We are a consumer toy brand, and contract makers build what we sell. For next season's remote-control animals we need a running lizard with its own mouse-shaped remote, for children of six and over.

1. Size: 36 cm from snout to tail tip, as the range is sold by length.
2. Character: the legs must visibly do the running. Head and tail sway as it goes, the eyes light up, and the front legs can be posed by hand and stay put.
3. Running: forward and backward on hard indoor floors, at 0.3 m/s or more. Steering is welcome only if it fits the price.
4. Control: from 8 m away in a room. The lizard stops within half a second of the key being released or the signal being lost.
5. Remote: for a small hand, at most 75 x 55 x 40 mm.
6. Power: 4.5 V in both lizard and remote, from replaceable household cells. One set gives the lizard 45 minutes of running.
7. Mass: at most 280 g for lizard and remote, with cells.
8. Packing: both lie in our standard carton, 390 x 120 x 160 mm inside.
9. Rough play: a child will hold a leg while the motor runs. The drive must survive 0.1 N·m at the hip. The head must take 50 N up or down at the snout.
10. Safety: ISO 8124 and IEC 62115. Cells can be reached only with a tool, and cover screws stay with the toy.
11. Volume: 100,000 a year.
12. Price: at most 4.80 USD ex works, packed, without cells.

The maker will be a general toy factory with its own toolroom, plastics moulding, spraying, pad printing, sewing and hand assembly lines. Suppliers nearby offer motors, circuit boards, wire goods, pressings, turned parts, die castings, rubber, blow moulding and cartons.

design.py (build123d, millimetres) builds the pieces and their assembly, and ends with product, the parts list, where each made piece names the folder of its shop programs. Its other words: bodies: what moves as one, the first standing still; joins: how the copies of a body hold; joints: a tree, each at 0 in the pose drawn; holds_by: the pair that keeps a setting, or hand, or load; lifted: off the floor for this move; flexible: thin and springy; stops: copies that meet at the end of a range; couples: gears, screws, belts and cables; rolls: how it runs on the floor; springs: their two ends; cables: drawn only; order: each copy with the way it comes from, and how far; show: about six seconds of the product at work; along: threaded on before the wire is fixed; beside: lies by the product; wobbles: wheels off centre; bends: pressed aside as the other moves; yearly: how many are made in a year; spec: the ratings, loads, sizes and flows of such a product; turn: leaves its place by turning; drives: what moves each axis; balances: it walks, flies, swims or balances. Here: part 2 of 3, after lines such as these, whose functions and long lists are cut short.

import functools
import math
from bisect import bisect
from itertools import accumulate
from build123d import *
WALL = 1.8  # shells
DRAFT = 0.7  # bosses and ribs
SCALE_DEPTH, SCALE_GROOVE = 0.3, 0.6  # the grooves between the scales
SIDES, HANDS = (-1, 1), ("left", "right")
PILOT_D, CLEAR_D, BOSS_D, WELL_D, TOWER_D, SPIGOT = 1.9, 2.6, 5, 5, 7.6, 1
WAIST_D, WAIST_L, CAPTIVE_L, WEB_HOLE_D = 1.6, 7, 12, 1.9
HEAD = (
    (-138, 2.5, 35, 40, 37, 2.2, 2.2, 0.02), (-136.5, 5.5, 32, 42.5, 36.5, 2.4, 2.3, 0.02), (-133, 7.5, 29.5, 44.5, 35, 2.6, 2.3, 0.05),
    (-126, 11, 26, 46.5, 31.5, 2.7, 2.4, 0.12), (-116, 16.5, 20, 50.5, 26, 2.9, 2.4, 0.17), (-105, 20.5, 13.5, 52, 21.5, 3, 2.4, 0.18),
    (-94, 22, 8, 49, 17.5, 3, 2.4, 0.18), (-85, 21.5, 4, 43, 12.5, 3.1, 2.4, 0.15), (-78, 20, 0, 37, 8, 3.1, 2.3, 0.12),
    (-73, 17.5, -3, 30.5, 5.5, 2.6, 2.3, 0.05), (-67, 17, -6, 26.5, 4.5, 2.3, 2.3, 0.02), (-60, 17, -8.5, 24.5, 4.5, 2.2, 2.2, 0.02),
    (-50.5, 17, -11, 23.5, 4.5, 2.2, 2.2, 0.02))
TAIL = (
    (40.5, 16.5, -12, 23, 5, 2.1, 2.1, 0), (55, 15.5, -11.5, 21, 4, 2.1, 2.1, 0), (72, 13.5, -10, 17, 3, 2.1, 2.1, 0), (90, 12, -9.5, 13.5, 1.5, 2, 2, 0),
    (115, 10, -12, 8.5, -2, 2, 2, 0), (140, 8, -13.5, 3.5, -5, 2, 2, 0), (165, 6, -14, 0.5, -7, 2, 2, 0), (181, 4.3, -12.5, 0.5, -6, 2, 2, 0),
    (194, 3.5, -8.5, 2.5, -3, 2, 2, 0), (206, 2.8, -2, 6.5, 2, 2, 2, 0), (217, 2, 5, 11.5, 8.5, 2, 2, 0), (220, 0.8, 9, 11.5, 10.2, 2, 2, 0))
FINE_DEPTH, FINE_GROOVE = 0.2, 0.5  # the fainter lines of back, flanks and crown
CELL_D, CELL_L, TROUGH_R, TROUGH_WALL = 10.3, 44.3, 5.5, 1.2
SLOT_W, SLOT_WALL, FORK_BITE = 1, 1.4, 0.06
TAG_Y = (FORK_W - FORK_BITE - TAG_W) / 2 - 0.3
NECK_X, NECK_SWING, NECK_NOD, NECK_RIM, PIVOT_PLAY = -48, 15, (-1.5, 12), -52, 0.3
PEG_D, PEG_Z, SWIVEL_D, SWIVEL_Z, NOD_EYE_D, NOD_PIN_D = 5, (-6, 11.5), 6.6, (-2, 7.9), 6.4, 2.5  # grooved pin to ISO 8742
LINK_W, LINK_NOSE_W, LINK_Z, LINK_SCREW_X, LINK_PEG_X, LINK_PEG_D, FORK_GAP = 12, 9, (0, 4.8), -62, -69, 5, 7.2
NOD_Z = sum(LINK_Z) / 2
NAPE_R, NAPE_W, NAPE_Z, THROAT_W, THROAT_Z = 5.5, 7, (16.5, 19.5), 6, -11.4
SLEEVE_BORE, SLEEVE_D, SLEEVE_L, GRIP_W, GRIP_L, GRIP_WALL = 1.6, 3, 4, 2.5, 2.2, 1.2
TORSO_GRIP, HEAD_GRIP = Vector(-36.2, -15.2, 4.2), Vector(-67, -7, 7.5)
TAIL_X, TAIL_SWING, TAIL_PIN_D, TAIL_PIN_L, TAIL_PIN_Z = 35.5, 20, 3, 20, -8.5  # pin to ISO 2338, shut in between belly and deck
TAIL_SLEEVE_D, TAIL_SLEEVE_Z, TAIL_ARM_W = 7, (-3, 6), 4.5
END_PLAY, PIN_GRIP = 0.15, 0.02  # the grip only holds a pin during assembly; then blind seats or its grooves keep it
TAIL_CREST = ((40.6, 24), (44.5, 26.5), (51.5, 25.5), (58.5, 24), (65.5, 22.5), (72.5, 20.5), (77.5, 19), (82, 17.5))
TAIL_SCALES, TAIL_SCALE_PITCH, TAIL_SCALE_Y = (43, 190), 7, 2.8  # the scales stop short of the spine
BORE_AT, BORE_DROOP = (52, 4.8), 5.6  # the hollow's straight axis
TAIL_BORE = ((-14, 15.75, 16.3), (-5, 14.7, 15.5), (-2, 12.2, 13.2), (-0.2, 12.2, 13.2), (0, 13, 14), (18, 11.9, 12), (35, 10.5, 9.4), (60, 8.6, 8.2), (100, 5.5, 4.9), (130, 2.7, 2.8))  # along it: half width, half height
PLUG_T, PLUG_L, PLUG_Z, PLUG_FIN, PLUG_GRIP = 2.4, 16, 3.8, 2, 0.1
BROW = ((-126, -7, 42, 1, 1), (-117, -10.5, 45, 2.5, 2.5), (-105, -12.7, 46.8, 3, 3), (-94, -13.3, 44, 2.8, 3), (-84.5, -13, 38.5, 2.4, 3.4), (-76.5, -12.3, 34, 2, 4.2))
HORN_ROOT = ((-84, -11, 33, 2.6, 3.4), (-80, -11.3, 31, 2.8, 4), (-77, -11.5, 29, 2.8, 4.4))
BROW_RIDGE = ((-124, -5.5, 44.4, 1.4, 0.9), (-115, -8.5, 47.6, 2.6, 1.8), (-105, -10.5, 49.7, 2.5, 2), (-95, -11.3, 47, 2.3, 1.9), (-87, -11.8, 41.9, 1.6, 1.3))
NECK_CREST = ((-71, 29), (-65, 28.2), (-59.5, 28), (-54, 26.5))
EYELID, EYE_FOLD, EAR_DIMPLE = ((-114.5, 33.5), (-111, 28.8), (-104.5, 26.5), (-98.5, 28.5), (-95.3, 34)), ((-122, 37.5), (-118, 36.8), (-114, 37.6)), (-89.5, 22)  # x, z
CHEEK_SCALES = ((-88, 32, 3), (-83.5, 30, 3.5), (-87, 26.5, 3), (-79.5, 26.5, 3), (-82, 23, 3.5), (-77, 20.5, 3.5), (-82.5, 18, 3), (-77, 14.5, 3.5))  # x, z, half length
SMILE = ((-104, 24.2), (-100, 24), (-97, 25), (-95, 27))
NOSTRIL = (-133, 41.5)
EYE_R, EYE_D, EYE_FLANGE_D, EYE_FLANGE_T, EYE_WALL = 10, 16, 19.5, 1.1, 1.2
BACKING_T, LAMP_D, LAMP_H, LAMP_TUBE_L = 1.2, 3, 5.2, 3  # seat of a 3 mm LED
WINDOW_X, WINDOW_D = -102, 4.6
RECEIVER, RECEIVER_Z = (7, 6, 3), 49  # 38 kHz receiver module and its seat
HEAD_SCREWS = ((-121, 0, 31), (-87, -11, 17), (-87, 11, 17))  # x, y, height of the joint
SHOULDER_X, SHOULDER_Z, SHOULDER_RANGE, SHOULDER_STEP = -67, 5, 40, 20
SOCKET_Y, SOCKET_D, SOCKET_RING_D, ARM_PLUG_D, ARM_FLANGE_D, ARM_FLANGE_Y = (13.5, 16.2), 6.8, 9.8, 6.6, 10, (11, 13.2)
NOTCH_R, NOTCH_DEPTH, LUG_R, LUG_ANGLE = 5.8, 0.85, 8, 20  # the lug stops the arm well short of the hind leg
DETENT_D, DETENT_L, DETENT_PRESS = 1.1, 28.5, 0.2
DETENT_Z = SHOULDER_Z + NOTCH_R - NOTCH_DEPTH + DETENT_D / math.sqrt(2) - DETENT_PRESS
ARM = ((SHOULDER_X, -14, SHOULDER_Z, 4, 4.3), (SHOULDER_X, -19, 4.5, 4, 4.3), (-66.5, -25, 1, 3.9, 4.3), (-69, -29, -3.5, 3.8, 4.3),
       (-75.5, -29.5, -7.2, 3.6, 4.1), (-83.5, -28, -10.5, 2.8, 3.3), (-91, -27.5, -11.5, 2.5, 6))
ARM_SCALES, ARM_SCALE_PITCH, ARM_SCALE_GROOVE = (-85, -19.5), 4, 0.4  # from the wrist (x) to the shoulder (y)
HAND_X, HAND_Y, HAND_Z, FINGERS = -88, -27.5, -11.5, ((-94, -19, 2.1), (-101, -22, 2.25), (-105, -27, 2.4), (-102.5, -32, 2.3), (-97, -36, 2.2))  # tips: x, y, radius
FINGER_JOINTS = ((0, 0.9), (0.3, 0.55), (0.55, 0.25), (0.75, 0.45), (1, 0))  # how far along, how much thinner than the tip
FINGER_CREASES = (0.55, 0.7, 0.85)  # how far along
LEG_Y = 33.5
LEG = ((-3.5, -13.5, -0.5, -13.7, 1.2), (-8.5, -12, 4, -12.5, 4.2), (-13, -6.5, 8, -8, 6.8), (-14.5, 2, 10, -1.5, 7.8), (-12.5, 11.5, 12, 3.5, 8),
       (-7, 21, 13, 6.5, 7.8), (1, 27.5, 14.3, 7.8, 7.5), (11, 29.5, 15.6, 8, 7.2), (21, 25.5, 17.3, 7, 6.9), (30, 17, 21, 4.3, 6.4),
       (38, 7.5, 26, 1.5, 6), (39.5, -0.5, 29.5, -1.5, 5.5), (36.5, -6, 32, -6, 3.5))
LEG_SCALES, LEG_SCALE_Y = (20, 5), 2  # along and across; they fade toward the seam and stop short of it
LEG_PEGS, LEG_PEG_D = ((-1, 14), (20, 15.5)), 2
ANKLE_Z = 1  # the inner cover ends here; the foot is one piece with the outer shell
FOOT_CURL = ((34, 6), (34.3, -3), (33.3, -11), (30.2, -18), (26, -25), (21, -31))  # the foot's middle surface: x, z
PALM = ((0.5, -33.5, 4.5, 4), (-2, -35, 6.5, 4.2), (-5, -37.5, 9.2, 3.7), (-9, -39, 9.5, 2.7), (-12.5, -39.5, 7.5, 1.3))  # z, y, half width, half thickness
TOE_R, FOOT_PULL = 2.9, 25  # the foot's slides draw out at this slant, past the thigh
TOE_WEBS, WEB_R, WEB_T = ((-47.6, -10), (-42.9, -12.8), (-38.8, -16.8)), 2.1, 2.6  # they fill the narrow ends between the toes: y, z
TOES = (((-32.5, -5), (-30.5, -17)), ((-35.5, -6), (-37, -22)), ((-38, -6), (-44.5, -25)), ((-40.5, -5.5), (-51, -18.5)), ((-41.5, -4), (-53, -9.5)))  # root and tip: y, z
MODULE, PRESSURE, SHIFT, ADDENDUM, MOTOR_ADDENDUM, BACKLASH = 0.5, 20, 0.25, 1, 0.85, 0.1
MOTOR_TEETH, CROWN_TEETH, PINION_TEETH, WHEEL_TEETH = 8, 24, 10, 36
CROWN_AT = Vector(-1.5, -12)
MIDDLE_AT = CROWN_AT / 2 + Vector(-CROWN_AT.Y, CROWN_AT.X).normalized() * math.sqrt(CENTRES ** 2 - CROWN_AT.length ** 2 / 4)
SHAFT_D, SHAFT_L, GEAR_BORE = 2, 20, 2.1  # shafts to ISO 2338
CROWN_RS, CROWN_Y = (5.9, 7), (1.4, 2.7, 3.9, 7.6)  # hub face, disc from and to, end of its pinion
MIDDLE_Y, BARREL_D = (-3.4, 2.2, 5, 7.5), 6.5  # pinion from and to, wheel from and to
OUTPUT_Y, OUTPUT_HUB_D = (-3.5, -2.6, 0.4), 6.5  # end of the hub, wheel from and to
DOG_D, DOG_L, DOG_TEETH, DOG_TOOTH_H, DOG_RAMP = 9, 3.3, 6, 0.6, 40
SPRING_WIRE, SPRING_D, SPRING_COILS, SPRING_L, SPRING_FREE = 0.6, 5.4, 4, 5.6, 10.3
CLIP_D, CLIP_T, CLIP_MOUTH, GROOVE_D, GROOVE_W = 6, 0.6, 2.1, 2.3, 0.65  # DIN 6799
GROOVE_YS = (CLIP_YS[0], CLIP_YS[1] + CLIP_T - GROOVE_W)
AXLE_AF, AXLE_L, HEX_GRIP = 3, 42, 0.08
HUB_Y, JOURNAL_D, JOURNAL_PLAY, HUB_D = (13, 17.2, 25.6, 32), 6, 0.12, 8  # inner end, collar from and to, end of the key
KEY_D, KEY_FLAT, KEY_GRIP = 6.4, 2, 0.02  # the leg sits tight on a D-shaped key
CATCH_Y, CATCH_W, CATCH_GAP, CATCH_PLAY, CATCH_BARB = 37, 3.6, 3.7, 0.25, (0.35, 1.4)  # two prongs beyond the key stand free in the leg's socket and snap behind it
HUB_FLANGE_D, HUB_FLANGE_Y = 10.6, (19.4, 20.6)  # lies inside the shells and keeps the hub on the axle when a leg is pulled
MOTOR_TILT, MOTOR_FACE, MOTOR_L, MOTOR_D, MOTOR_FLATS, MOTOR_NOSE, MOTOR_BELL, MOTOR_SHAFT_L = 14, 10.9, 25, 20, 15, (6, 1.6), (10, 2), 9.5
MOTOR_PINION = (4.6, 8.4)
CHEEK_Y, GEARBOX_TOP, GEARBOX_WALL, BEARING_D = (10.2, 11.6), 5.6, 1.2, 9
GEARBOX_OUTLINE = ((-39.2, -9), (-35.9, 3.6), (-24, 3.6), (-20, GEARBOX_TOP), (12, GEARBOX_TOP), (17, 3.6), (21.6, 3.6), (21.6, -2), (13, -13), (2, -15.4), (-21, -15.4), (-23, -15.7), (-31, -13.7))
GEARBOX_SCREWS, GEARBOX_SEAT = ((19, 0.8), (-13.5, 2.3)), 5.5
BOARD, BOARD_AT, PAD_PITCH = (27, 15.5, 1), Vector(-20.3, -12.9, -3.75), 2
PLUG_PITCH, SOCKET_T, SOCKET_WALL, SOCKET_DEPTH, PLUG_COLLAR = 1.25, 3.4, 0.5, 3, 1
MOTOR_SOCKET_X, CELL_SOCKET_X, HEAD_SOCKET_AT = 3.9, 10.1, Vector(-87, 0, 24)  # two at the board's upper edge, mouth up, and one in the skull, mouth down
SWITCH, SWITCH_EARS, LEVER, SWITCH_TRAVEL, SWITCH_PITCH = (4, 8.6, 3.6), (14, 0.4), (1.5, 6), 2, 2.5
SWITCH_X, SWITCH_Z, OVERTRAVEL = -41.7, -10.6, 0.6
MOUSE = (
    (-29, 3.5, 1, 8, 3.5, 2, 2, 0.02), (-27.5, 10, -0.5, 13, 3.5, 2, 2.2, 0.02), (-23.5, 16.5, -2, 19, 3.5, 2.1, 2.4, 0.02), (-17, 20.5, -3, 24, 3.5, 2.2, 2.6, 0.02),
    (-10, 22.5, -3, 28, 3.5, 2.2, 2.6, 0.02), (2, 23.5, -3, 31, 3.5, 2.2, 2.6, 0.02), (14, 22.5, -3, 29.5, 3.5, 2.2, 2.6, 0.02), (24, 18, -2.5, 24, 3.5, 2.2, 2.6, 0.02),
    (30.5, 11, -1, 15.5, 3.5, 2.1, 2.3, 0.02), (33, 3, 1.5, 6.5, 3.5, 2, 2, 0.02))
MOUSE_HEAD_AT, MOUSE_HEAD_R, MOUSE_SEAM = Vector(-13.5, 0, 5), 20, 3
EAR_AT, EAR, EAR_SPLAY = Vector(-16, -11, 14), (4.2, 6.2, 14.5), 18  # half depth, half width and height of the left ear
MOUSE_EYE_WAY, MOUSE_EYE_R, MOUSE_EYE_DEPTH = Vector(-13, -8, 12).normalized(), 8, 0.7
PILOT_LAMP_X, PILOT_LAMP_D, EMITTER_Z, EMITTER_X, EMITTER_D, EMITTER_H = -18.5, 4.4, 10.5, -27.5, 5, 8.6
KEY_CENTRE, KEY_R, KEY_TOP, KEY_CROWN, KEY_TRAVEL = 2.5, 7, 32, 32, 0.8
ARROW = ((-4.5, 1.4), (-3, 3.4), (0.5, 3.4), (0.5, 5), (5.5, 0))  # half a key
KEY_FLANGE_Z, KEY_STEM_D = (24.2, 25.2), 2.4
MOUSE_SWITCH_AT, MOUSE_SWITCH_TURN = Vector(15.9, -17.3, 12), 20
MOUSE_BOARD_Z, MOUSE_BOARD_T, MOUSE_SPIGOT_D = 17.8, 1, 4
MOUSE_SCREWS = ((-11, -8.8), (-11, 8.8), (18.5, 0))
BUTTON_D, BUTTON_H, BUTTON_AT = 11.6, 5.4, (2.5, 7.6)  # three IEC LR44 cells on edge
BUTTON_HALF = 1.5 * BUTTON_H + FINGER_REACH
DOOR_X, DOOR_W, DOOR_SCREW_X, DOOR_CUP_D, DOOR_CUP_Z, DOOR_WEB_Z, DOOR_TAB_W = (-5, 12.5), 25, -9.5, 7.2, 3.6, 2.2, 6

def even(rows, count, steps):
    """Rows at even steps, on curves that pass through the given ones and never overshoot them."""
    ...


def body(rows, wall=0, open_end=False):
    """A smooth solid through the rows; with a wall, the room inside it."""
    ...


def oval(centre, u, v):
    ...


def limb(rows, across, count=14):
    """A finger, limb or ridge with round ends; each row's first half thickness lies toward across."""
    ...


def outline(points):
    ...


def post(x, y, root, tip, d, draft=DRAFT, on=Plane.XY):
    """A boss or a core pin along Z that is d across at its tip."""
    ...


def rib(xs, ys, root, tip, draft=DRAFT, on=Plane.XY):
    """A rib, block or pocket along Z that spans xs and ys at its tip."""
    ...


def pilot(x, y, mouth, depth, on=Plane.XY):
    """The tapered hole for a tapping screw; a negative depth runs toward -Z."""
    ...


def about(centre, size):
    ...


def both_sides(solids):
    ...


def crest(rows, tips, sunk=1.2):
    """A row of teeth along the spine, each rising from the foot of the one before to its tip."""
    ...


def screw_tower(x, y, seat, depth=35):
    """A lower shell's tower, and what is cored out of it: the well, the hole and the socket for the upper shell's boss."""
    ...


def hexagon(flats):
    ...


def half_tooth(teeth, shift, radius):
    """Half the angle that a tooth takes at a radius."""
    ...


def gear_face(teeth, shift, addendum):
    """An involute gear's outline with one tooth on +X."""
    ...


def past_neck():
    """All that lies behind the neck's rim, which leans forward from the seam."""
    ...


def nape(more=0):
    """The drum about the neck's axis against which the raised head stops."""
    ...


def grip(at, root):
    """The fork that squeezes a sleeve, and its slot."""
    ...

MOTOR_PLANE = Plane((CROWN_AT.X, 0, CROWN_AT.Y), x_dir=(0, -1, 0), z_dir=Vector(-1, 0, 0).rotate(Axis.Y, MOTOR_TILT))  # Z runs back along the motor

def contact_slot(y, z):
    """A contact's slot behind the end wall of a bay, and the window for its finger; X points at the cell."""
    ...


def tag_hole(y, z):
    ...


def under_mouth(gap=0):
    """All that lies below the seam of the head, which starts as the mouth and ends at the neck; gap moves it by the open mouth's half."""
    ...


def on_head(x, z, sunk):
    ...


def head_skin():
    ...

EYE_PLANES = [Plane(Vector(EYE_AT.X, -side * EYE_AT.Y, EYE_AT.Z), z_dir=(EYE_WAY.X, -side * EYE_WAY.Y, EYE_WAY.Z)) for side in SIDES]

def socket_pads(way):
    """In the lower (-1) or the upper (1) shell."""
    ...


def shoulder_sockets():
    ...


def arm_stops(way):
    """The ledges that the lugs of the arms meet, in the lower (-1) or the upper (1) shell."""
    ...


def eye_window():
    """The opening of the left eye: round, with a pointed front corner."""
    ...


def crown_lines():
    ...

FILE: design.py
def make_head_top():
    cheek = [limb([(*on_head(x - half, z - 0.5, 1.2), 1.2, 1.2), (*on_head(x, z, 0.8), 1.7, 2), (*on_head(x + half / 2, z + 0.4, 0.2), 1.3, 1.4)], (0, 1, 0), 10) for x, z, half in CHEEK_SCALES]
    smile, fold = (limb([(*on_head(x, z, -0.3), 0.7, 0.7) for x, z in line], (0, 1, 0)) for line in (SMILE, EYE_FOLD))
    eyelid = limb([(*on_head(x, z, 0.4), 1, 1) for x, z in EYELID], (0, 1, 0), 18)
    dimple = Pos(on_head(*EAR_DIMPLE, -4.5)) * Solid.make_sphere(5)
    nostril = Pos(on_head(*NOSTRIL, -0.9)) * Solid.make_sphere(1.3)
    gap, socket_back = (NAPE_Z[1] - NOD_Z) * math.tan(math.radians(-NECK_NOD[0])), HEAD_SOCKET_AT.X + SOCKET_T / 2 + 0.1
    stop = [nape(gap), Pos(0, 0, 5) * nape(gap - 0.06)]
    with BuildPart() as fittings:
        add([post(x, y, 55, z, BOSS_D) for x, y, z in HEAD_SCREWS] + [post(LINK_SCREW_X, 0, 30, LINK_Z[1], BOSS_D)])
        add(rib(about(WINDOW_X, RECEIVER[0] + 2.4), about(0, RECEIVER[1] + 2.4), 55, RECEIVER_Z - 1.5))
        add([Solid.make_cylinder(EYE_FLANGE_D, 8, plane) for plane in EYE_PLANES] + socket_pads(1) + arm_stops(1))
        add(rib(about(SHOULDER_X, DETENT_D + 0.1), about(0, DETENT_L + 0.4), SHOULDER_Z, DETENT_Z + 2), mode=Mode.SUBTRACT)  # guides the ends of the spring wire
        add(rib((SHOULDER_X - 2, LINK_SCREW_X), about(0, WALL), 30, DETENT_Z + DETENT_D / 2))  # presses on its middle
        add([rib(xs, about(0, wide), 30, NAPE_Z[0]) - stop for xs, wide in (((LINK_SCREW_X, NECK_X - NAPE_R), WALL), ((NECK_X - NAPE_R - 2.2, NECK_RIM - 0.9), NAPE_W))])
        add(rib((socket_back, socket_back + 1.4), about(0, plug_width(5) + 2), 50, HEAD_SOCKET_AT.Z))  # carries the socket
        add(body(HEAD, WALL / 2, True), mode=Mode.INTERSECT)
    with BuildPart() as part:
        add(head_skin())
        add(crown_lines(), mode=Mode.SUBTRACT)
        add(both_sides([limb(BROW, (0, -1, -0.3), 20)]))
        add(both_sides([limb(HORN_ROOT, (0, -1, 0), 12)]))
        add(both_sides([limb(BROW_RIDGE, (0, 0, -1), 16)]))
        add(both_sides([*cheek, eyelid]) + crest(HEAD, NECK_CREST))
        add(both_sides([smile, fold, nostril, dimple]), mode=Mode.SUBTRACT)
        add(body(HEAD, WALL, True), mode=Mode.SUBTRACT)
        add([under_mouth(1), past_neck()], mode=Mode.SUBTRACT)
        add(fittings.part - (under_mouth(1.5) - rib(about(LINK_SCREW_X, 8), about(0, 8), 0, 10, 0)))
        add([*both_sides([eye_window()]), shoulder_sockets(), post(WINDOW_X, 0, 56, RECEIVER_Z - 1, WINDOW_D, 1)], mode=Mode.SUBTRACT)
        add(rib(about(WINDOW_X, RECEIVER[0] + 0.1), about(0, RECEIVER[1] + 0.1), RECEIVER_Z - 2, RECEIVER_Z, 0), mode=Mode.SUBTRACT)
        add([pilot(x, y, z, 13 if x < WINDOW_X else 17) for x, y, z in (*HEAD_SCREWS, (LINK_SCREW_X, 0, LINK_Z[1]))], mode=Mode.SUBTRACT)
    return part.part


def make_head_bottom():
    towers = [screw_tower(x, y, z, 20) for x, y, z in HEAD_SCREWS]
    link_tower, link_cores = screw_tower(LINK_SCREW_X, 0, LINK_Z[0], 20)
    with BuildPart() as pads:
        add(socket_pads(-1))
        add(under_mouth(-1.5), mode=Mode.INTERSECT)
    with BuildPart() as fittings:
        add([tower for tower, _ in towers] + [post(LINK_SCREW_X, 0, -20, LINK_Z[0], TOWER_D), pads.part])
        add([post(LINK_PEG_X, 0, -20, LINK_Z[0], LINK_PEG_D + 2), post(LINK_PEG_X, 0, LINK_Z[0] - 1, LINK_Z[1], LINK_PEG_D - 0.15), *arm_stops(-1)])
        add(post(LINK_PEG_X, 0, LINK_Z[1] + 1, LINK_Z[0] - 1.5, 1.8), mode=Mode.SUBTRACT)
        add(body(HEAD, WALL / 2, True), mode=Mode.INTERSECT)
    with BuildPart() as part:
        add(head_skin())
        add(under_mouth(-1), mode=Mode.INTERSECT)
        add(body(HEAD, WALL, True), mode=Mode.SUBTRACT)
        add(past_neck(), mode=Mode.SUBTRACT)
        add(fittings.part)
        add([core for _, cored in towers for core in cored] + link_cores[:2], mode=Mode.SUBTRACT)
        add(shoulder_sockets(), mode=Mode.SUBTRACT)
    return part.part


def make_eye():
    high = EYE_R - math.sqrt(EYE_R ** 2 - (EYE_D / 2 - 0.2) ** 2)
    with BuildPart() as part:
        with BuildSketch(Plane.XZ):
            with Locations((0, high - EYE_R)):
                Circle(EYE_R)
            Rectangle(EYE_R, EYE_R, align=Align.MIN, mode=Mode.INTERSECT)
            Rectangle(EYE_FLANGE_D / 2, EYE_FLANGE_T, align=(Align.MIN, Align.MAX))
            with Locations((0, high - EYE_R)):
                Circle(EYE_R - EYE_WALL, mode=Mode.SUBTRACT)
        revolve(axis=Axis.Z)
    return part.part


def make_eye_backing():
    """The dark disc behind an eye, which holds its lamp"""
    with BuildPart() as part:
        add([post(0, 0, 0, -BACKING_T, EYE_FLANGE_D - 1, 0), post(0, 0, -0.5, -LAMP_TUBE_L, LAMP_D + 2.4, 1)])
        add(post(0, 0, 1, -LAMP_TUBE_L - 1, LAMP_D + 0.1, 0), mode=Mode.SUBTRACT)
        chamfer(part.edges().group_by(Axis.Z)[0].sort_by(SortBy.RADIUS)[0], 0.3)
    return part.part


def nod_hole(d, start=-LINK_W, end=LINK_W):
    return post(NECK_X, NOD_Z, start, end, d, 0, Plane.XZ)


def make_neck_swivel():
    """The upright peg of the neck, which turns in belly and deck"""
    with BuildPart() as part:
        add([post(NECK_X, 0, NOD_Z, end, d - 0.05) for ends, d in ((PEG_Z, PEG_D), (SWIVEL_Z, SWIVEL_D)) for end in ends])
        chamfer(part.edges().group_by(Axis.Z)[0] + part.edges().group_by(Axis.Z)[-1], 0.4)
        add([post(NECK_X, NOD_Z, 0, side * (FORK_GAP / 2 - 0.15), NOD_PIN_D + 2.4, 1, Plane.XZ) for side in SIDES])
        add([nod_hole(NOD_PIN_D - PIN_GRIP), *(post(NECK_X, 0, end + way, NOD_Z + way * 2.5, PEG_D / 2) for end, way in zip(PEG_Z, SIDES))], mode=Mode.SUBTRACT)
    return part.part


def make_neck_link():
    """Is pegged and screwed into the head, and nods with its fork on the swivel's pin"""
    fork, slot = grip(HEAD_GRIP, NOD_Z)
    with BuildPart() as part:
        with BuildSketch(Plane.XY.offset(LINK_Z[0])):
            half = [(NECK_X, LINK_W / 2), (LINK_SCREW_X, LINK_W / 2), (LINK_PEG_X, LINK_NOSE_W / 2)]
            Polygon(*half, *((x, -y) for x, y in half[::-1]), align=None)
            with Locations((LINK_PEG_X, 0)):
                Circle(LINK_NOSE_W / 2)
        extrude(amount=LINK_Z[1] - LINK_Z[0])
        add([nod_hole(NOD_EYE_D, -LINK_W / 2, LINK_W / 2), fork - slot])
        add([rib(about(NECK_X, SWIVEL_D + 2), about(0, FORK_GAP), -5, 10, 0), nod_hole(NOD_PIN_D + 0.2)], mode=Mode.SUBTRACT)
        add([post(x, 0, -5, 10, d, 0) for x, d in ((LINK_SCREW_X, CLEAR_D), (LINK_PEG_X, LINK_PEG_D + 0.05))], mode=Mode.SUBTRACT)
    return part.part


def make_detent_wire():
    """Lies straight across the neck, in a notch of each arm"""
    with BuildPart() as part:
        add(post(0, 0, 0, DETENT_L, DETENT_D, 0))
    return part.part


def digit(path, r, pull):
    """A finger or toe along a path from 0 to 1, with creases across it that fade toward the parting."""
    with BuildPart() as creases:
        for t in FINGER_CREASES:
            side = pull.cross(path(1) - path(0))
            add(rib((-r - 1, r + 1), about(0, ARM_SCALE_GROOVE), -2 * r, 2 * r, 0, Plane(path(t), x_dir=side, z_dir=pull)))
        add(limb([(*path(t), r - less - FINE_DEPTH, r - less + 0.1) for t, less in FINGER_JOINTS], pull, 22), mode=Mode.SUBTRACT)
    return limb([(*path(t), r - less, r - less) for t, less in FINGER_JOINTS], pull, 22) - creases.part


def arm_flange():
    """Seen from the left: notches on top and the lug behind"""
    with BuildSketch() as flange:
        Circle(NOTCH_R)
        Rectangle(ARM_FLANGE_D - 0.6, ARM_FLANGE_D, align=(Align.CENTER, Align.MIN), mode=Mode.INTERSECT)
        Circle(ARM_FLANGE_D / 2)
        Polygon((0, 0), (LUG_R, 0), Vector(LUG_R, 0).rotate(Axis.Z, LUG_ANGLE), align=None)
        with PolarLocations(NOTCH_R - NOTCH_DEPTH + math.sqrt(2), 2 * SHOULDER_RANGE // SHOULDER_STEP + 1, 90 - SHOULDER_RANGE, 2 * SHOULDER_RANGE, endpoint=True):
            Rectangle(2, 2, rotation=45, mode=Mode.SUBTRACT)
    return Plane.XZ.offset(ARM_FLANGE_Y[0]) * Pos(SHOULDER_X, SHOULDER_Z) * flange.sketch


@functools.cache
def make_front_leg_left():
    wrist, shoulder = ARM_SCALES
    with BuildPart() as grooves:
        with BuildSketch():
            for slant in (35, -50):
                with Locations([(x, HAND_Y) for x in range(wrist - ARM_SCALE_PITCH, SHOULDER_X + 5 * ARM_SCALE_PITCH, ARM_SCALE_PITCH)]):
                    Rectangle(ARM_SCALE_GROOVE, 40, rotation=slant)
            with Locations((wrist, shoulder)):
                Rectangle(26, 17, align=(Align.MIN, Align.MAX), mode=Mode.INTERSECT)
        extrude(amount=16, both=True)
        add(limb([(x, y, z, a - SCALE_DEPTH, b + 0.1) for x, y, z, a, b in ARM], (0, 0, -1), 16), mode=Mode.SUBTRACT)  # they fade toward the parting
    with BuildPart() as flange:
        add([rib(about(SHOULDER_X, 20), (-ARM_FLANGE_Y[0] - 0.1, 0.1 - ARM_FLANGE_Y[1]), SHOULDER_Z, SHOULDER_Z + way * LUG_R) for way in SIDES])
        extrude(arm_flange(), amount=4, both=True, mode=Mode.INTERSECT)
    with BuildPart() as part:
        add(limb(ARM, (0, 0, -1), 16))
        add(grooves.part, mode=Mode.SUBTRACT)
        add(rib(about(SHOULDER_X, 12), (0, -SOCKET_Y[1] - 0.1), -5, 15, 0), mode=Mode.SUBTRACT)
        for x, y, r in FINGERS:
            root, tip = Vector(HAND_X, HAND_Y + (y - HAND_Y) * 0.25, HAND_Z), Vector(x, y, HAND_Z)
            add(digit(lambda t: root + (tip - root) * t, r, Vector(0, 0, -1)))
        add(post(SHOULDER_X, SHOULDER_Z, ARM_FLANGE_Y[1] - 0.5, SOCKET_Y[1] + 0.6, ARM_PLUG_D, 0, Plane.XZ))
        add(flange.part)
    return part.part


def make_front_leg_right():
    return mirror(make_front_leg_left(), Plane.XZ)


# Hind legs

def leg_ribs(count, wall=0):
    """Ribs across the leg: the point on its outer outline, the point on its inner one, and the half thickness."""
    rows = even(LEG, count, [math.dist(a[:2], b[:2]) for a, b in zip(LEG, LEG[1:])])
    ribs = []
    for before, r, after in zip([rows[0], *rows], rows, [*rows[1:], rows[-1]]):
        outer, inner = (Vector(r[i:i + 2]) + Vector(after[i + 1] - before[i + 1], before[i] - after[i]).normalized() * way * wall for i, way in ((0, 1), (2, -1)))
        ribs.append((outer, inner, r[4] - wall * math.hypot(1, (after[4] - before[4]) / math.dist(after[:2], before[:2]))))
    return ribs


@functools.cache
def leg_body(way, wall=0):
    """The left leg outside (-1) or inside (1) of its seam; with a wall, the room in it, which runs past the seam."""
    arches = []
    for a, b, half in leg_ribs(22, wall):
        if half > 0.5:
            past = min(wall, 1) * 0.4
            centre, across = Vector((a.X + b.X) / 2, -LEG_Y - way * past, (a.Y + b.Y) / 2), Vector(a.X - b.X, 0, a.Y - b.Y) / 2
            points = [centre + across * math.cos(k * math.pi / 8) + Vector(0, way * (half + past) * math.sin(k * math.pi / 8), 0) for k in range(9)]
            arches.append(Wire([Edge.make_spline(points, parameters=list(range(9))), Edge.make_line(points[-1], points[0])]))
    return Solid.make_loft(arches)


def under_ankle(way, more=0):
    return rib((20, 60), (ANKLE_Z - 20, ANKLE_Z + more), LEG_Y - way * 12, LEG_Y + way * 12, DRAFT, Plane.XZ)


def leg_half(way):
    with BuildPart() as grooves:
        extrude(Plane.XZ.offset(LEG_Y - way * LEG_SCALE_Y) * leg_net(), amount=12, dir=(0, way, 0))
        add(Pos(0, -way * SCALE_DEPTH, 0) * leg_body(way), mode=Mode.SUBTRACT)
    with BuildPart() as bosses:
        add([post(x, z, LEG_Y - way * 10, LEG_Y, LEG_PEG_D + 2.2, DRAFT, Plane.XZ) for x, z in LEG_PEGS])
        add(leg_body(way, WALL / 2), mode=Mode.INTERSECT)
    with BuildPart() as part:
        add(leg_body(way))
        add(leg_body(way, WALL) - under_ankle(way, 1.4 if way > 0 else 0), mode=Mode.SUBTRACT)
        add(bosses.part)
        add(grooves.part, mode=Mode.SUBTRACT)
    return part.part


def on_foot(y, z):
    curl = even(FOOT_CURL, 80, [a[1] - b[1] for a, b in zip(FOOT_CURL, FOOT_CURL[1:])])
    return Vector(min(curl, key=lambda p: abs(p[1] - z))[0], y, z)


def hind_foot():
    palm = even(PALM, 10, [a[0] - b[0] for a, b in zip(PALM, PALM[1:])])
    with BuildPart() as webs:
        for y, z in TOE_WEBS:
            middle, ahead = on_foot(y, z), on_foot(y, z - 2) - on_foot(y, z + 2)
            add(Pos(middle) * Rot(0, 90 - FOOT_PULL, 0) * post(0, 0, -10, 10, 2 * WEB_R, 0) & post(0, 0, -WEB_T / 2, WEB_T / 2, 20, 0, Plane(middle, z_dir=ahead.cross(Vector(0, 1, 0)))))
    with BuildPart() as foot:
        add(Solid.make_loft([oval(on_foot(y, z), Vector(-thick, 0, 0), Vector(0, half, 0)) for z, y, half, thick in palm]))
        for root, tip in TOES:
            add(digit(lambda t: on_foot(*(a + (b - a) * t for a, b in zip(root, tip))), TOE_R, Vector(-1, 0, 0).rotate(Axis.Y, -FOOT_PULL)))
        add(webs.part)
    return foot.part


def leg_net():
    """The net of grooves between the scales, seen from the side."""
    along, across = LEG_SCALES
    knots = [[a + (b - a) * (0.5 - 0.5 * math.cos(math.pi * (k + 0.6) / (across + 1.2))) for k in range(across + 1)] for a, b, _ in leg_ribs(along + 5)[2:-3]]
    with BuildSketch() as net:
        for line in [*(row[:across + 1 - k % 2] for k, row in enumerate(knots)), *list(zip(*knots))[1:-1]]:  # every other one stops short of the knee's hollow
            turns = [(q - p).normalized() for p, q in zip([line[0], *line], [*line[1:], line[-1]])]
            edges = [[p + Vector(-t.Y, t.X) * side * SCALE_GROOVE / 2 for p, t in zip(line, turns)] for side in SIDES]
            if len(line) <= across + 1:
                edges = [[edge[0], edge[-1]] for edge in edges]
                add(outline(edges[0] + edges[1][::-1]))
            else:
                add(Face(Wire([*(Edge.make_spline(edge) for edge in edges), *(Edge.make_line(edges[0][k], edges[1][k]) for k in (0, -1))])))
    return net.sketch


@functools.cache
def make_hind_leg_left():
    with BuildPart() as part:
        add(leg_half(-1))
        add([post(x, z, LEG_Y - 1, LEG_Y + 4, LEG_PEG_D, DRAFT, Plane.XZ) for x, z in LEG_PEGS], mode=Mode.SUBTRACT)
        add(leg_body(1) & under_ankle(-1))
        add(hind_foot())
    return part.part


def make_hind_leg_right():
    return mirror(make_hind_leg_left(), Plane.XZ)


def hub_key(root, tip, more=0):
    """The hub's tapered, D-shaped end along Z, its flat toward +X."""
    more -= (tip - CATCH_Y) * math.tan(math.radians(DRAFT))
    return post(0, 0, root, tip, KEY_D + 2 * more) & rib((-KEY_D, KEY_FLAT + more), (-KEY_D, KEY_D), root, tip)


@functools.cache
def make_leg_cover_left():
    """The inner half of the leg. Its keyed socket is pushed onto the hub, whose barbs catch behind it"""
    with BuildPart() as part:
        add(leg_half(1))
        add(under_ankle(1, 0.1), mode=Mode.SUBTRACT)
        add([post(x, z, LEG_Y - 0.5, LEG_Y + 3, LEG_PEG_D - 0.05, DRAFT, Plane.XZ) for x, z in LEG_PEGS])
        add([post(0, 0, HUB_Y[2] + 1.5, z, KEY_D + 3.2, 1, Plane.XZ) for z in (HUB_Y[2], CATCH_Y)])
        add(Plane.XZ.location * hub_key(HUB_Y[2] - 1, CATCH_Y + 1, -KEY_GRIP), mode=Mode.SUBTRACT)
        add(Solid.make_cone(KEY_D / 2 + 0.9, KEY_D / 2 - 0.6, 1.5, Plane.XZ.offset(HUB_Y[2] - 0.5)), mode=Mode.SUBTRACT)
    return part.part


def make_leg_cover_right():
    return mirror(make_leg_cover_left(), Plane.XZ)


# Tail

BORE_PLANE = Plane((BORE_AT[0], 0, BORE_AT[1]), x_dir=(0, 1, 0), z_dir=Vector(1, 0, 0).rotate(Axis.Y, BORE_DROOP))


def tail_bore(rows, more=0):
    return BORE_PLANE * Solid.make_loft([oval(Vector(0, 0, s), Vector(half + more, 0, 0), Vector(0, high + more, 0)) for s, half, high in rows], ruled=True)


def make_tail():
    first, last = TAIL_SCALES
    with BuildPart() as grooves:
        with BuildSketch(Plane.XZ.offset(TAIL_SCALE_Y)):
            for slant in (45, -45):
                with Locations([(x, TAIL[0][4]) for x in range(first - 2 * TAIL_SCALE_PITCH, last + TAIL_SCALE_PITCH, TAIL_SCALE_PITCH)]):
                    Rectangle(SCALE_GROOVE, 80, rotation=slant)
            Polygon((first, -14), (last, -16), (last, 6), (140, 6), (first, 26), align=None, mode=Mode.INTERSECT)
        extrude(amount=20)
        add(body(TAIL, SCALE_DEPTH), mode=Mode.SUBTRACT)
    with BuildPart() as part:
        add(body(TAIL))
        add(crest(TAIL, TAIL_CREST))
        add(tail_bore(TAIL_BORE), mode=Mode.SUBTRACT)
        add(both_sides(grooves.part.solids()), mode=Mode.SUBTRACT)
    return part.part


def make_tail_insert():
    """Swings on the tail pin; the tail's lip snaps over its plate"""
    seat, low, high = TAIL_BORE[4:6], *TAIL_SLEEVE_Z
    middle = PLUG_Z
    with BuildPart() as part:
        for z in (-20, 30):
            add(rib((BORE_AT[0] + 0.1, BORE_AT[0] + PLUG_T), (-20, 20), middle, z, 0.7))
            add(rib((BORE_AT[0] + 1, BORE_AT[0] + PLUG_L), about(0, PLUG_FIN - 0.6), middle, z, 0.7))
        add(rib((BORE_AT[0] + 1, BORE_AT[0] + PLUG_L - 1), (-20, 20), middle - PLUG_FIN / 2, middle + PLUG_FIN / 2, 0))
        add(tail_bore(seat, PLUG_GRIP), mode=Mode.INTERSECT)
        add([rib((TAIL_X, BORE_AT[0] + 1.5), about(0, TAIL_ARM_W - 0.08), middle, z) for z in (low, high)])
        add([post(TAIL_X, 0, middle, z, TAIL_SLEEVE_D) for z in (low, high)])
        add(post(TAIL_X, 0, low - 1, high + 1, TAIL_PIN_D + PIVOT_PLAY, 0), mode=Mode.SUBTRACT)
    return part.part


# Drive. Gears, dog and hubs are built along Z, which lies toward the lizard's right when they are fitted

def spur(teeth, shift, z0, z1, addendum=ADDENDUM):
    return Solid.extrude(Pos(0, 0, z0) * gear_face(teeth, shift, addendum), (0, 0, z1 - z0))


def make_motor_pinion():
    with BuildPart() as part:
        add(spur(MOTOR_TEETH, SHIFT, *MOTOR_PINION, MOTOR_ADDENDUM))
        add(post(0, 0, 0, 10, SHAFT_D - 0.04, 0), mode=Mode.SUBTRACT)
        chamfer(part.edges().filter_by(GeomType.CIRCLE).group_by(Axis.Z)[-1].sort_by(SortBy.LENGTH)[-1], 0.15)
    return part.part


def crown_tooth():
    """A face gear's tooth on +X: at each radius it is the rack that the motor's pinion rolls on there."""
    base = MODULE * MOTOR_TEETH / 2 * math.cos(math.radians(PRESSURE))
    top, ends = MODULE * (MOTOR_TEETH / 2 + SHIFT - MOTOR_ADDENDUM), []
    for r in CROWN_RS:
        rolling = r * MOTOR_TEETH / CROWN_TEETH
        slope = math.tan(math.acos(base / rolling))
        half = rolling * (math.pi / MOTOR_TEETH - half_tooth(MOTOR_TEETH, SHIFT, rolling)) - BACKLASH * 0.9
        ends.append(Wire.make_polygon([(r, side * (half + (z - rolling) * slope), z) for side, z in ((-1, top), (1, top), (1, CROWN_Y[1] + 0.1), (-1, CROWN_Y[1] + 0.1))]))
    return Solid.make_loft(ends, ruled=True)


def make_crown_gear():
    hub, disc_from, disc_to, end = CROWN_Y
    with BuildPart() as part:
        add([post(0, 0, disc_from, disc_to, 2 * CROWN_RS[1] + 0.2, 0), post(0, 0, disc_to, hub, 4.2, 1)])
        with PolarLocations(0, CROWN_TEETH):
            add(crown_tooth())
        add(spur(PINION_TEETH, SHIFT, disc_to, end))
        add(post(0, 0, 0, 10, GEAR_BORE, 0), mode=Mode.SUBTRACT)
    return part.part


def make_middle_gear():
    pinion_from, pinion_to, wheel_from, wheel_to = MIDDLE_Y
    with BuildPart() as part:
        add([spur(PINION_TEETH, SHIFT, pinion_from, pinion_to), post(0, 0, wheel_from, pinion_to, BARREL_D, 1), spur(WHEEL_TEETH, -SHIFT, wheel_from, wheel_to)])
        add(post(0, 0, -10, 10, GEAR_BORE, 0), mode=Mode.SUBTRACT)
    return part.part


def clutch_tooth(reach, play=0):
    foot, ramp = 0.9 + play, DOG_TOOTH_H / math.tan(math.radians(DOG_RAMP))
    z = OUTPUT_Y[2]
    return Solid.extrude(outline([(1, -foot, z), (1, foot, z), (1, foot - ramp, z + DOG_TOOTH_H + play), (1, ramp - foot, z + DOG_TOOTH_H + play)]), (reach - 1, 0, 0))


def make_output_gear():
    with BuildPart() as part:
        add([spur(WHEEL_TEETH, -SHIFT, *OUTPUT_Y[1:]), post(0, 0, OUTPUT_Y[1], OUTPUT_Y[0], OUTPUT_HUB_D, 1)])
        with PolarLocations(0, DOG_TEETH):
            add(clutch_tooth(DOG_D / 2 - 0.1))
        add([post(0, 0, -10, 10, AXLE_AF * 2 / math.sqrt(3) + 0.08, 0), post(0, 0, 3, OUTPUT_Y[2], 5, 0)], mode=Mode.SUBTRACT)
    return part.part


def hex_bore(z0, z1, flats):
    """The seat on the axle from its mouth at z0, with a lead-in."""
    way = math.copysign(1, z1 - z0)
    return [Solid.extrude(Pos(0, 0, z0) * hexagon(flats), (0, 0, z1 - z0)), Solid.make_cone(flats * 0.65, flats * 0.46, 0.5, Plane((0, 0, z0), z_dir=(0, 0, way)))]


def make_clutch_dog():
    with BuildPart() as part:
        add(post(0, 0, OUTPUT_Y[2], OUTPUT_Y[2] + DOG_L, DOG_D - 0.1, 1))
        with PolarLocations(0, DOG_TEETH):
            add(clutch_tooth(DOG_D, 0.03), mode=Mode.SUBTRACT)
        add(post(0, 0, 0, OUTPUT_Y[2] + DOG_TOOTH_H + 0.03, 5.2, 0), mode=Mode.SUBTRACT)
        add(hex_bore(OUTPUT_Y[2] + DOG_TOOTH_H, OUTPUT_Y[2] + DOG_L, AXLE_AF + 0.05), mode=Mode.SUBTRACT)
    return part.part


def make_clutch_spring():
    with BuildPart() as part:
        with BuildSketch():
            Circle(SPRING_D / 2)
            Circle(SPRING_D / 2 - SPRING_WIRE, mode=Mode.SUBTRACT)
        extrude(amount=SPRING_L)
    return part.part


def make_axle():
    with BuildPart() as part:
        extrude(hexagon(AXLE_AF), amount=AXLE_L / 2, both=True)
        with BuildSketch(Plane.XZ):
            with Locations([(GROOVE_D / 2, y) for y in GROOVE_YS]):
                Rectangle(AXLE_AF, GROOVE_W, align=Align.MIN)
        revolve(axis=Axis.Z, mode=Mode.SUBTRACT)
    return part.part


def between_prongs():
    return rib((-HUB_D, HUB_D), about(0, CATCH_GAP), CATCH_Y + 5, HUB_Y[3])


def make_hub():
    inner, collar_from, collar_to, key_to = HUB_Y
    proud, lead = CATCH_BARB
    with BuildPart() as prongs:
        add(post(0, 0, key_to, CATCH_Y + 0.1, KEY_D - 2 * CATCH_PLAY))
        add(Solid.make_cone(KEY_D / 2 + proud, KEY_D / 2 - 0.3, lead, Plane.XY.offset(CATCH_Y + 0.1)))
        add(rib(about(0, CATCH_W), (-HUB_D, HUB_D), key_to, CATCH_Y + 5, 0), mode=Mode.INTERSECT)
        add(between_prongs(), mode=Mode.SUBTRACT)
    with BuildPart() as part:
        add([post(0, 0, collar_from, inner, JOURNAL_D, 0), post(0, 0, *HUB_FLANGE_Y, HUB_FLANGE_D, 0)])
        add([post(0, 0, HUB_FLANGE_Y[0], end, HUB_D - 0.2) for end in (collar_from, collar_to - 0.1)])
        chamfer(part.edges().group_by(Axis.Z)[0], 0.3)
        add([hub_key(collar_to - 1, key_to), prongs.part])
        add(hex_bore(inner, AXLE_L / 2, AXLE_AF - HEX_GRIP) + [post(0, 0, AXLE_L / 2 - 1, key_to - 1.5, 2)], mode=Mode.SUBTRACT)
    return part.part

def gearbox_half(side):
    """A cheek with its bearing, the seats of the shafts and the walls that hold the motor."""
    inside, outside = CHEEK_Y
    on = Plane.XZ  # built as the left half; Z runs outward
    along = Plane((CROWN_AT.X, 0, CROWN_AT.Y), x_dir=-MOTOR_PLANE.z_dir, z_dir=(0, -1, 0))
    flat, rear = MOTOR_FLATS / 2 + 0.1, MOTOR_FACE + MOTOR_L + 0.1
    walls = (((-rear - GEARBOX_WALL, -rear), (-6.2, 6.2)), ((0.1 - MOTOR_FACE, 0.1 + GEARBOX_WALL - MOTOR_FACE), (-5.4, 5.4)),
             ((-29, -20), (flat, flat + GEARBOX_WALL)), ((-29, -20), (-flat - GEARBOX_WALL, -flat)))
    faces = (END_PLAY - CROWN_Y[0], END_PLAY - MIDDLE_Y[0]) if side < 0 else (CROWN_Y[3] + END_PLAY, MIDDLE_Y[3] + END_PLAY)
    with BuildPart() as part:
        with BuildSketch(on.offset(inside)):
            Polygon(*GEARBOX_OUTLINE[::-1], align=None)
        extrude(amount=outside - inside, dir=on.z_dir)
        add([rib(xs, ys, inside + 0.2, 0, DRAFT, along) for xs, ys in walls])
        add(post(0, 0, outside - 0.2, HUB_Y[1] - 0.3, BEARING_D, DRAFT, on))
        add([post(shaft.X, shaft.Y, inside + 0.2, face, SHAFT_D + 2.3, DRAFT, on) for shaft, face in zip((CROWN_AT, MIDDLE_AT), faces)])
        for shaft, face in zip((CROWN_AT, MIDDLE_AT), faces):  # a press seat in the left half and a slip seat in the right one, each behind a tapered lead
            add([post(shaft.X, shaft.Y, face - 1, SHAFT_L / 2 + 0.1, SHAFT_D + (0.06 if side > 0 else -PIN_GRIP), 0, on),
                 post(shaft.X, shaft.Y, face - 1, max(SHAFT_L / 2 - 3, face + 0.5), SHAFT_D + 0.1, DRAFT, on)], mode=Mode.SUBTRACT)
        if side < 0:
            add(rib((-4, 0), about(0, SHAFT_D + 0.4), -3, SHAFT_D / 2 + 0.3, DRAFT, along), mode=Mode.SUBTRACT)  # room for the end of the motor's shaft
            add([post(x, z, inside + 0.2, -GEARBOX_SEAT, BOSS_D - 0.4, DRAFT, on) for x, z in GEARBOX_SCREWS])
            add([hole for x, z in GEARBOX_SCREWS for hole in (pilot(x, z, -GEARBOX_SEAT, 9, on), post(x, z, 13, 3, CLEAR_D, DRAFT, on))], mode=Mode.SUBTRACT)
        else:
            add([post(x, z, inside + 0.2, GEARBOX_SEAT - SPIGOT, BOSS_D + 1.5, DRAFT, on) for x, z in GEARBOX_SCREWS])
            add([post(x, z, *span, d, DRAFT, on) for x, z in GEARBOX_SCREWS for span, d in (((0, GEARBOX_SEAT), BOSS_D - 0.3), ((4, 13), CLEAR_D - 0.1))], mode=Mode.SUBTRACT)
        add([post(0, 0, HUB_Y[1], inside - 1, JOURNAL_D + JOURNAL_PLAY, 0, on), post(0, 0, inside - 1, HUB_Y[0], JOURNAL_D + 0.4, DRAFT, on)], mode=Mode.SUBTRACT)
        add(Solid.make_cone(JOURNAL_D / 2, JOURNAL_D / 2 + 0.6, 0.6, on.offset(HUB_Y[1] - 0.7)), mode=Mode.SUBTRACT)
        add([post(0, 0, MOTOR_FACE - 2, MOTOR_FACE + 1, MOTOR_NOSE[0] + 0.05, 0, MOTOR_PLANE), post(0, 0, rear - 1, rear + 2, MOTOR_BELL[0] + 0.05, 0, MOTOR_PLANE)], mode=Mode.SUBTRACT)
        if side > 0:
            mirror(about=Plane.XZ, mode=Mode.REPLACE)
    return part.part


def make_gearbox_left():
    return gearbox_half(-1)


def make_gearbox_right():
    return gearbox_half(1)


def make_main_board():
    with BuildPart() as part:
        with BuildSketch():
            RectangleRounded(*BOARD[:2], 1)
        extrude(amount=BOARD[2])
    return part.part


# Bought parts

MOTOR_TAGS = [Vector(side * 4, MOTOR_FLATS / 2 + 2, MOTOR_FACE + MOTOR_L - 1) for side in SIDES]


def make_motor():
    rear = MOTOR_FACE + MOTOR_L
    with BuildPart() as part:
        with BuildSketch(Plane.XY.offset(MOTOR_FACE)):
            Circle(MOTOR_D / 2)
            Rectangle(MOTOR_D, MOTOR_FLATS, mode=Mode.INTERSECT)
        extrude(amount=MOTOR_L)
        add([post(0, 0, MOTOR_FACE, MOTOR_FACE - MOTOR_NOSE[1], MOTOR_NOSE[0], 0), post(0, 0, rear, rear + MOTOR_BELL[1], MOTOR_BELL[0], 0)])
        add([rib(about(tag.X, 1.8), (MOTOR_FLATS / 2 - 1, tag.Y), tag.Z - 0.2, tag.Z + 0.2, 0) for tag in MOTOR_TAGS])
        add([post(0, 0, 0, rear + 1, SHAFT_D + 0.05, 0), post(0, 0, MOTOR_FACE + 3, rear - 5, 13.4, 0)], mode=Mode.SUBTRACT)
    return part.part


def make_motor_rotor():
    """The knurl under the pinion, 2.1 over its crests, is drawn smooth"""
    with BuildPart() as part:
        add([post(0, 0, MOTOR_FACE - MOTOR_SHAFT_L, MOTOR_FACE + MOTOR_L + 0.9, SHAFT_D, 0), post(0, 0, MOTOR_FACE + 3.1, MOTOR_FACE + MOTOR_L - 5.1, 12.8, 0)])
    return part.part


def make_switch():
    """Its lever stands out toward -Z and slides along Y."""
    with BuildPart() as part:
        add([rib(about(0, SWITCH[0]), about(0, SWITCH[1]), 0, SWITCH[2], 0), rib(about(0, SWITCH[0]), about(0, SWITCH_EARS[0]), 0, SWITCH_EARS[1], 0)])
        add([rib(about(0, 0.4), about(k * SWITCH_PITCH, 0.8), SWITCH[2], SWITCH[2] + 2.5, 0) for k in (-1, 0, 1)])
        add([rib(about(0, LEVER[0] + 0.1), about(0, LEVER[0] + SWITCH_TRAVEL), -1, 1, 0), rib(about(0, 3), about(0, 4 + SWITCH_TRAVEL), 0.5, 2.5, 0)], mode=Mode.SUBTRACT)
    return part.part


def make_switch_lever():
    with BuildPart() as part:
        add([rib(about(0, LEVER[0]), about(0, LEVER[0]), -LEVER[1], 1, 0), rib(about(0, 2.9), about(0, 4), 0.53, 2.47, 0)])
    return part.part


def make_receiver():
    """Its lens looks toward +Z, and its three leads are bent down."""
    with BuildPart() as part:
        add(rib(about(0, RECEIVER[0]), about(0, RECEIVER[1]), -RECEIVER[2], 0, 0))
        add(Solid.make_sphere(2.1, angle1=0))
        add([rib(about(RECEIVER[0] / 2 - 0.5, 0.4), about(k * 2.5, 0.5), -RECEIVER[2], -RECEIVER[2] - 4, 0) for k in (-1, 0, 1)])
    return part.part


def led(d, high):
    with BuildPart() as part:
        add([post(0, 0, 0, 1, d + 0.8, 0), post(0, 0, 1, high - d / 2, d, 0), Solid.make_sphere(d / 2, Plane.XY.offset(high - d / 2), angle1=0)])
        add([rib(about(side * 1.25, 0.5), about(0, 0.5), 0, -4, 0) for side in SIDES])
    return part.part


def cell():
    with BuildPart() as part:
        add(post(0, 0, 0, CELL_L - 1.2, CELL_D, 0))
        fillet(part.edges().filter_by(GeomType.CIRCLE), 0.45)
        add(post(0, 0, CELL_L - 1.2, CELL_L, 3.7, 0))
    return part.part


def button_cell():
    with BuildPart() as part:
        add([post(0, 0, 0, BUTTON_H - 0.4, BUTTON_D, 0), post(0, 0, BUTTON_H - 0.4, BUTTON_H, BUTTON_D - 2.6, 0)])
    return part.part


def pin(d, length):
    with BuildPart() as part:
        add(post(0, 0, 0, length, d, 0))
        chamfer(part.edges().filter_by(GeomType.CIRCLE), d / 10)
    return part.part


def e_clip():
    """Its mouth opens toward +X."""
    with BuildPart() as part:
        with BuildSketch():
            Circle(CLIP_D / 2)
            Circle(GROOVE_D / 2, mode=Mode.SUBTRACT)
            Rectangle(CLIP_D, CLIP_MOUTH, align=(Align.MIN, Align.CENTER), mode=Mode.SUBTRACT)
        extrude(amount=CLIP_T)
    return part.part


def sleeve():
    """It lies along X."""
    with BuildPart() as part:
        with BuildSketch(Plane.YZ):
            Circle(SLEEVE_D / 2)
            Circle(SLEEVE_BORE / 2, mode=Mode.SUBTRACT)
        extrude(amount=SLEEVE_L / 2, both=True)
    return part.part


def plug_width(ways):
    return (ways - 1) * PLUG_PITCH + 3


def plug_nose(ways, more=0):
    """The nose of a plug and the rib that keys it. The row lies along X, and the socket's mouth at Z = 0."""
    thick = SOCKET_T - 2 * SOCKET_WALL + more
    return [rib(about(0, plug_width(ways) - 2 * SOCKET_WALL + more), about(0, thick), 0, -SOCKET_DEPTH, 0), rib(about(0, 1 + more), (0, SOCKET_T / 2), 0, -SOCKET_DEPTH, 0)]


def socket(ways, length):
    with BuildPart() as part:
        add(rib(about(0, plug_width(ways)), about(0, SOCKET_T), 0, -length, 0))
        add(plug_nose(ways), mode=Mode.SUBTRACT)
    return part.part


def plug(ways):
    with BuildPart() as part:
        add([rib(about(0, plug_width(ways)), about(0, SOCKET_T - 0.2), 0, PLUG_COLLAR, 0), *plug_nose(ways, PIN_GRIP)])
    return part.part


def screw(length, waist=0):
    shank = [(1.15, -waist), (WAIST_D / 2, -waist), (WAIST_D / 2, 0)] if waist else [(1.15, 0)]
    with BuildPart() as part:
        with BuildSketch(Plane.XZ):
            Polygon((0, -length), (0.25, -length), (1.15, 1.85 - length), *shank, (2.2, 0), (2.2, 1.1), (1.45, 1.9), (0, 1.9), align=None)
        revolve(axis=Axis.Z)
        add([rib(about(0, a), about(0, b), 2, 0.8, 0) for a, b in ((2.4, 0.5), (0.5, 2.4))], mode=Mode.SUBTRACT)
    return part.part


# Remote

def mouse_body(wall=0):
    rear = body(MOUSE, wall) & rib((-50, MOUSE[-1][0] - wall - 1), (-40, 40), -10, 35, 1) if wall else body(MOUSE)
    return rear + Solid.make_sphere(MOUSE_HEAD_R - wall, Plane(MOUSE_HEAD_AT, x_dir=(1, 0, -2), z_dir=(2, 0, 1)))


def layer(z0, z1):
    return rib((-50, 50), (-40, 40), z0, z1, 0)


KEY_PLACES = [Pos(KEY_CENTRE, 0, 0) * Rot(0, 0, turn) for turn in (180, 300, 60)]
SWITCH_SEAT = Pos(MOUSE_SWITCH_AT) * Rot(0, 0, MOUSE_SWITCH_TURN)  # X along the switch, Y into the remote
MOUSE_SWITCH = SWITCH_SEAT * Plane((0, 0, 0), x_dir=(0, 0, 1), z_dir=(0, 1, 0)).location
BUTTON_ENDS = [Pos(BUTTON_AT[0], 0, BUTTON_AT[1]) * Rot(0, 0, turn) * Pos(-BUTTON_HALF, 0, 0) * Rot(180, 0, 0) for turn in (90, 270)]


def arrow(more, root, tip, draft=DRAFT):
    """A key's outline, grown by more, as a solid from root to tip."""
    half = [(KEY_R + x, y, tip) for x, y in ARROW]
    face = outline(half + [(x, -y, z) for x, y, z in half[-2::-1]])
    rims = [face.outer_wire().offset_2d(more + grown, kind=Kind.INTERSECTION).moved(Pos(0, 0, z - tip)) for z, grown in ((root, abs(tip - root) * math.tan(math.radians(draft))), (tip, 0))]
    return Solid.make_loft(rims, ruled=True)


def mouse_ear():
    deep, wide, high = EAR
    with BuildPart() as ear:
        add(Solid.make_loft([oval(Vector(0, 0, high * math.sin(t)), Vector(-deep * math.cos(t), 0, 0), Vector(0, wide * math.cos(t), 0)) for t in (k * math.pi / 17 for k in range(9))]))
        add(Solid.make_cone(12, 13.2, high + 2, Plane((-13.2, 0, -1), x_dir=(-1, 0, 0))), mode=Mode.SUBTRACT)
    return Pos(EAR_AT) * Rot(0, 0, EAR_SPLAY) * ear.part.solid()


def emitter_hole():
    return post(0, EMITTER_Z, -50, EMITTER_X + 0.5, EMITTER_D + 0.1, DRAFT, Plane.YZ)


def lever_slot():
    with BuildPart() as slot:
        add(rib(about(MOUSE_SWITCH_AT.X + 0.7, 5.2 + OVERTRAVEL), about(MOUSE_SWITCH_AT.Z, LEVER[0] + 0.5), 40, -MOUSE_SWITCH_AT.Y - 2, DRAFT, Plane.XZ))
        add(MOUSE_SWITCH * rib((-5, 5), (-10, 10), 0.2, 5, 0), mode=Mode.SUBTRACT)
    return slot.part


def make_remote_shell():
    board_top = MOUSE_BOARD_Z + MOUSE_BOARD_T
    dimple = Pos(MOUSE_HEAD_AT + MOUSE_EYE_WAY * (MOUSE_HEAD_R + MOUSE_EYE_R - MOUSE_EYE_DEPTH)) * Solid.make_sphere(MOUSE_EYE_R)
    with BuildPart() as fittings:
        add([post(x, y, 32, board_top, BOSS_D + 0.4) for x, y in MOUSE_SCREWS] + [post(x, y, board_top + 1, MOUSE_BOARD_Z - SPIGOT, MOUSE_SPIGOT_D) for x, y in MOUSE_SCREWS])
        add([place * arrow(1.3, 32, KEY_FLANGE_Z[1]) for place in KEY_PLACES] + [post(KEY_CENTRE, 0, 32, KEY_FLANGE_Z[1], 6)])
        add(post(PILOT_LAMP_X, 0, 30, board_top + 1.5, PILOT_LAMP_D + 2.2))
        add(rib((-36, EMITTER_X - 0.2), about(0, EMITTER_D + 3), 22, EMITTER_Z - 3.6))
        add([SWITCH_SEAT * rib(about(0, SWITCH_EARS[0] + 1), (-6, -0.06), 12, -3), SWITCH_SEAT * rib(about(0, SWITCH_EARS[0] + 1), (-6, 1.4), 12, SWITCH[0] / 2 + 0.1)])
        add([SWITCH_SEAT * rib(about(side * (SWITCH_EARS[0] + 1.5) / 2, 1.2), (-6, 1.4), 12, -3) for side in SIDES])  # the switch's pocket
        add(mouse_body(WALL / 2), mode=Mode.INTERSECT)
    with BuildPart() as part:
        add(mouse_body())
        add(both_sides([mouse_ear()]))
        add([mouse_body(WALL), layer(-20, MOUSE_SEAM)], mode=Mode.SUBTRACT)
        add(fittings.part)
        add([place * arrow(0.2, 33, KEY_FLANGE_Z[0]) for place in KEY_PLACES] + both_sides([dimple]), mode=Mode.SUBTRACT)
        add([post(PILOT_LAMP_X, 0, 30, board_top, PILOT_LAMP_D - 0.2), emitter_hole(), lever_slot()], mode=Mode.SUBTRACT)
        add([pilot(x, y, MOUSE_BOARD_Z - SPIGOT, 7) for x, y in MOUSE_SCREWS], mode=Mode.SUBTRACT)
    return part.part


def door_outline(more, root, tip):
    with BuildPart() as plate:
        with BuildSketch(Plane.XY.offset(root)):
            with Locations((sum(DOOR_X) / 2, 0)):
                RectangleRounded(DOOR_X[1] - DOOR_X[0] + 2 * more, DOOR_W + 2 * more, 1.5 + more)
            SlotCenterPoint((DOOR_X[0], 0), (DOOR_SCREW_X, 0), DOOR_CUP_D + 1 + 2 * more)
        extrude(amount=tip - root)
    return plate.part


def button_bay(more, half, floor):
    """The bed of the button cells, grown by more and drawn down to the floor."""
    (x, z), r = BUTTON_AT, BUTTON_D / 2 + 0.2 + more
    with BuildPart() as bay:
        with BuildSketch(Plane.XZ):
            with Locations((x, z)):
                Circle(r)
            Polygon((x - r - 0.1, floor), (x + r + 0.1, floor), (x + r, z), (x - r, z), align=None)
            Polygon((x - 20, floor), (x + 20, floor), (x + 20, floor - 20), (x - 20, floor - 20), align=None, mode=Mode.SUBTRACT)
        extrude(amount=half + 1, both=True)
        add(rib((-20, 20), about(0, 2 * half), floor - 1, z + r + 0.1), mode=Mode.INTERSECT)
    return bay.part


def door_chamber(wall=0):
    """The thread of the captive screw drops into it, and swings out of it with the door."""
    return Solid.make_cone(WELL_D / 2 + wall, CLEAR_D / 2 + wall, DOOR_WEB_Z + WAIST_L - DOOR_CUP_Z, Plane((DOOR_SCREW_X, 0, DOOR_CUP_Z)))


def base_pockets():
    """What is sunk into the base from below: the door's seat, the cells' bay, the contacts' slots and the screws' wells."""
    with BuildPart() as pockets:
        add([door_outline(0.15, -1, WALL), button_bay(0, BUTTON_HALF - SLOT_W - SLOT_WALL, -1)])
        add([post(DOOR_SCREW_X, 0, 0, DOOR_CUP_Z, DOOR_CUP_D + 0.6), door_chamber(), pilot(DOOR_SCREW_X, 0, DOOR_WEB_Z + WAIST_L, CAPTIVE_L - WAIST_L + 1)])
        add([end * slot for end in BUTTON_ENDS for slot in (*contact_slot(0, 0), tag_hole(TAG_Y, 0))])
        add([post(x, y, -1, MOUSE_BOARD_Z - SPIGOT - WALL, WELL_D) for x, y in MOUSE_SCREWS])
    return pockets.part
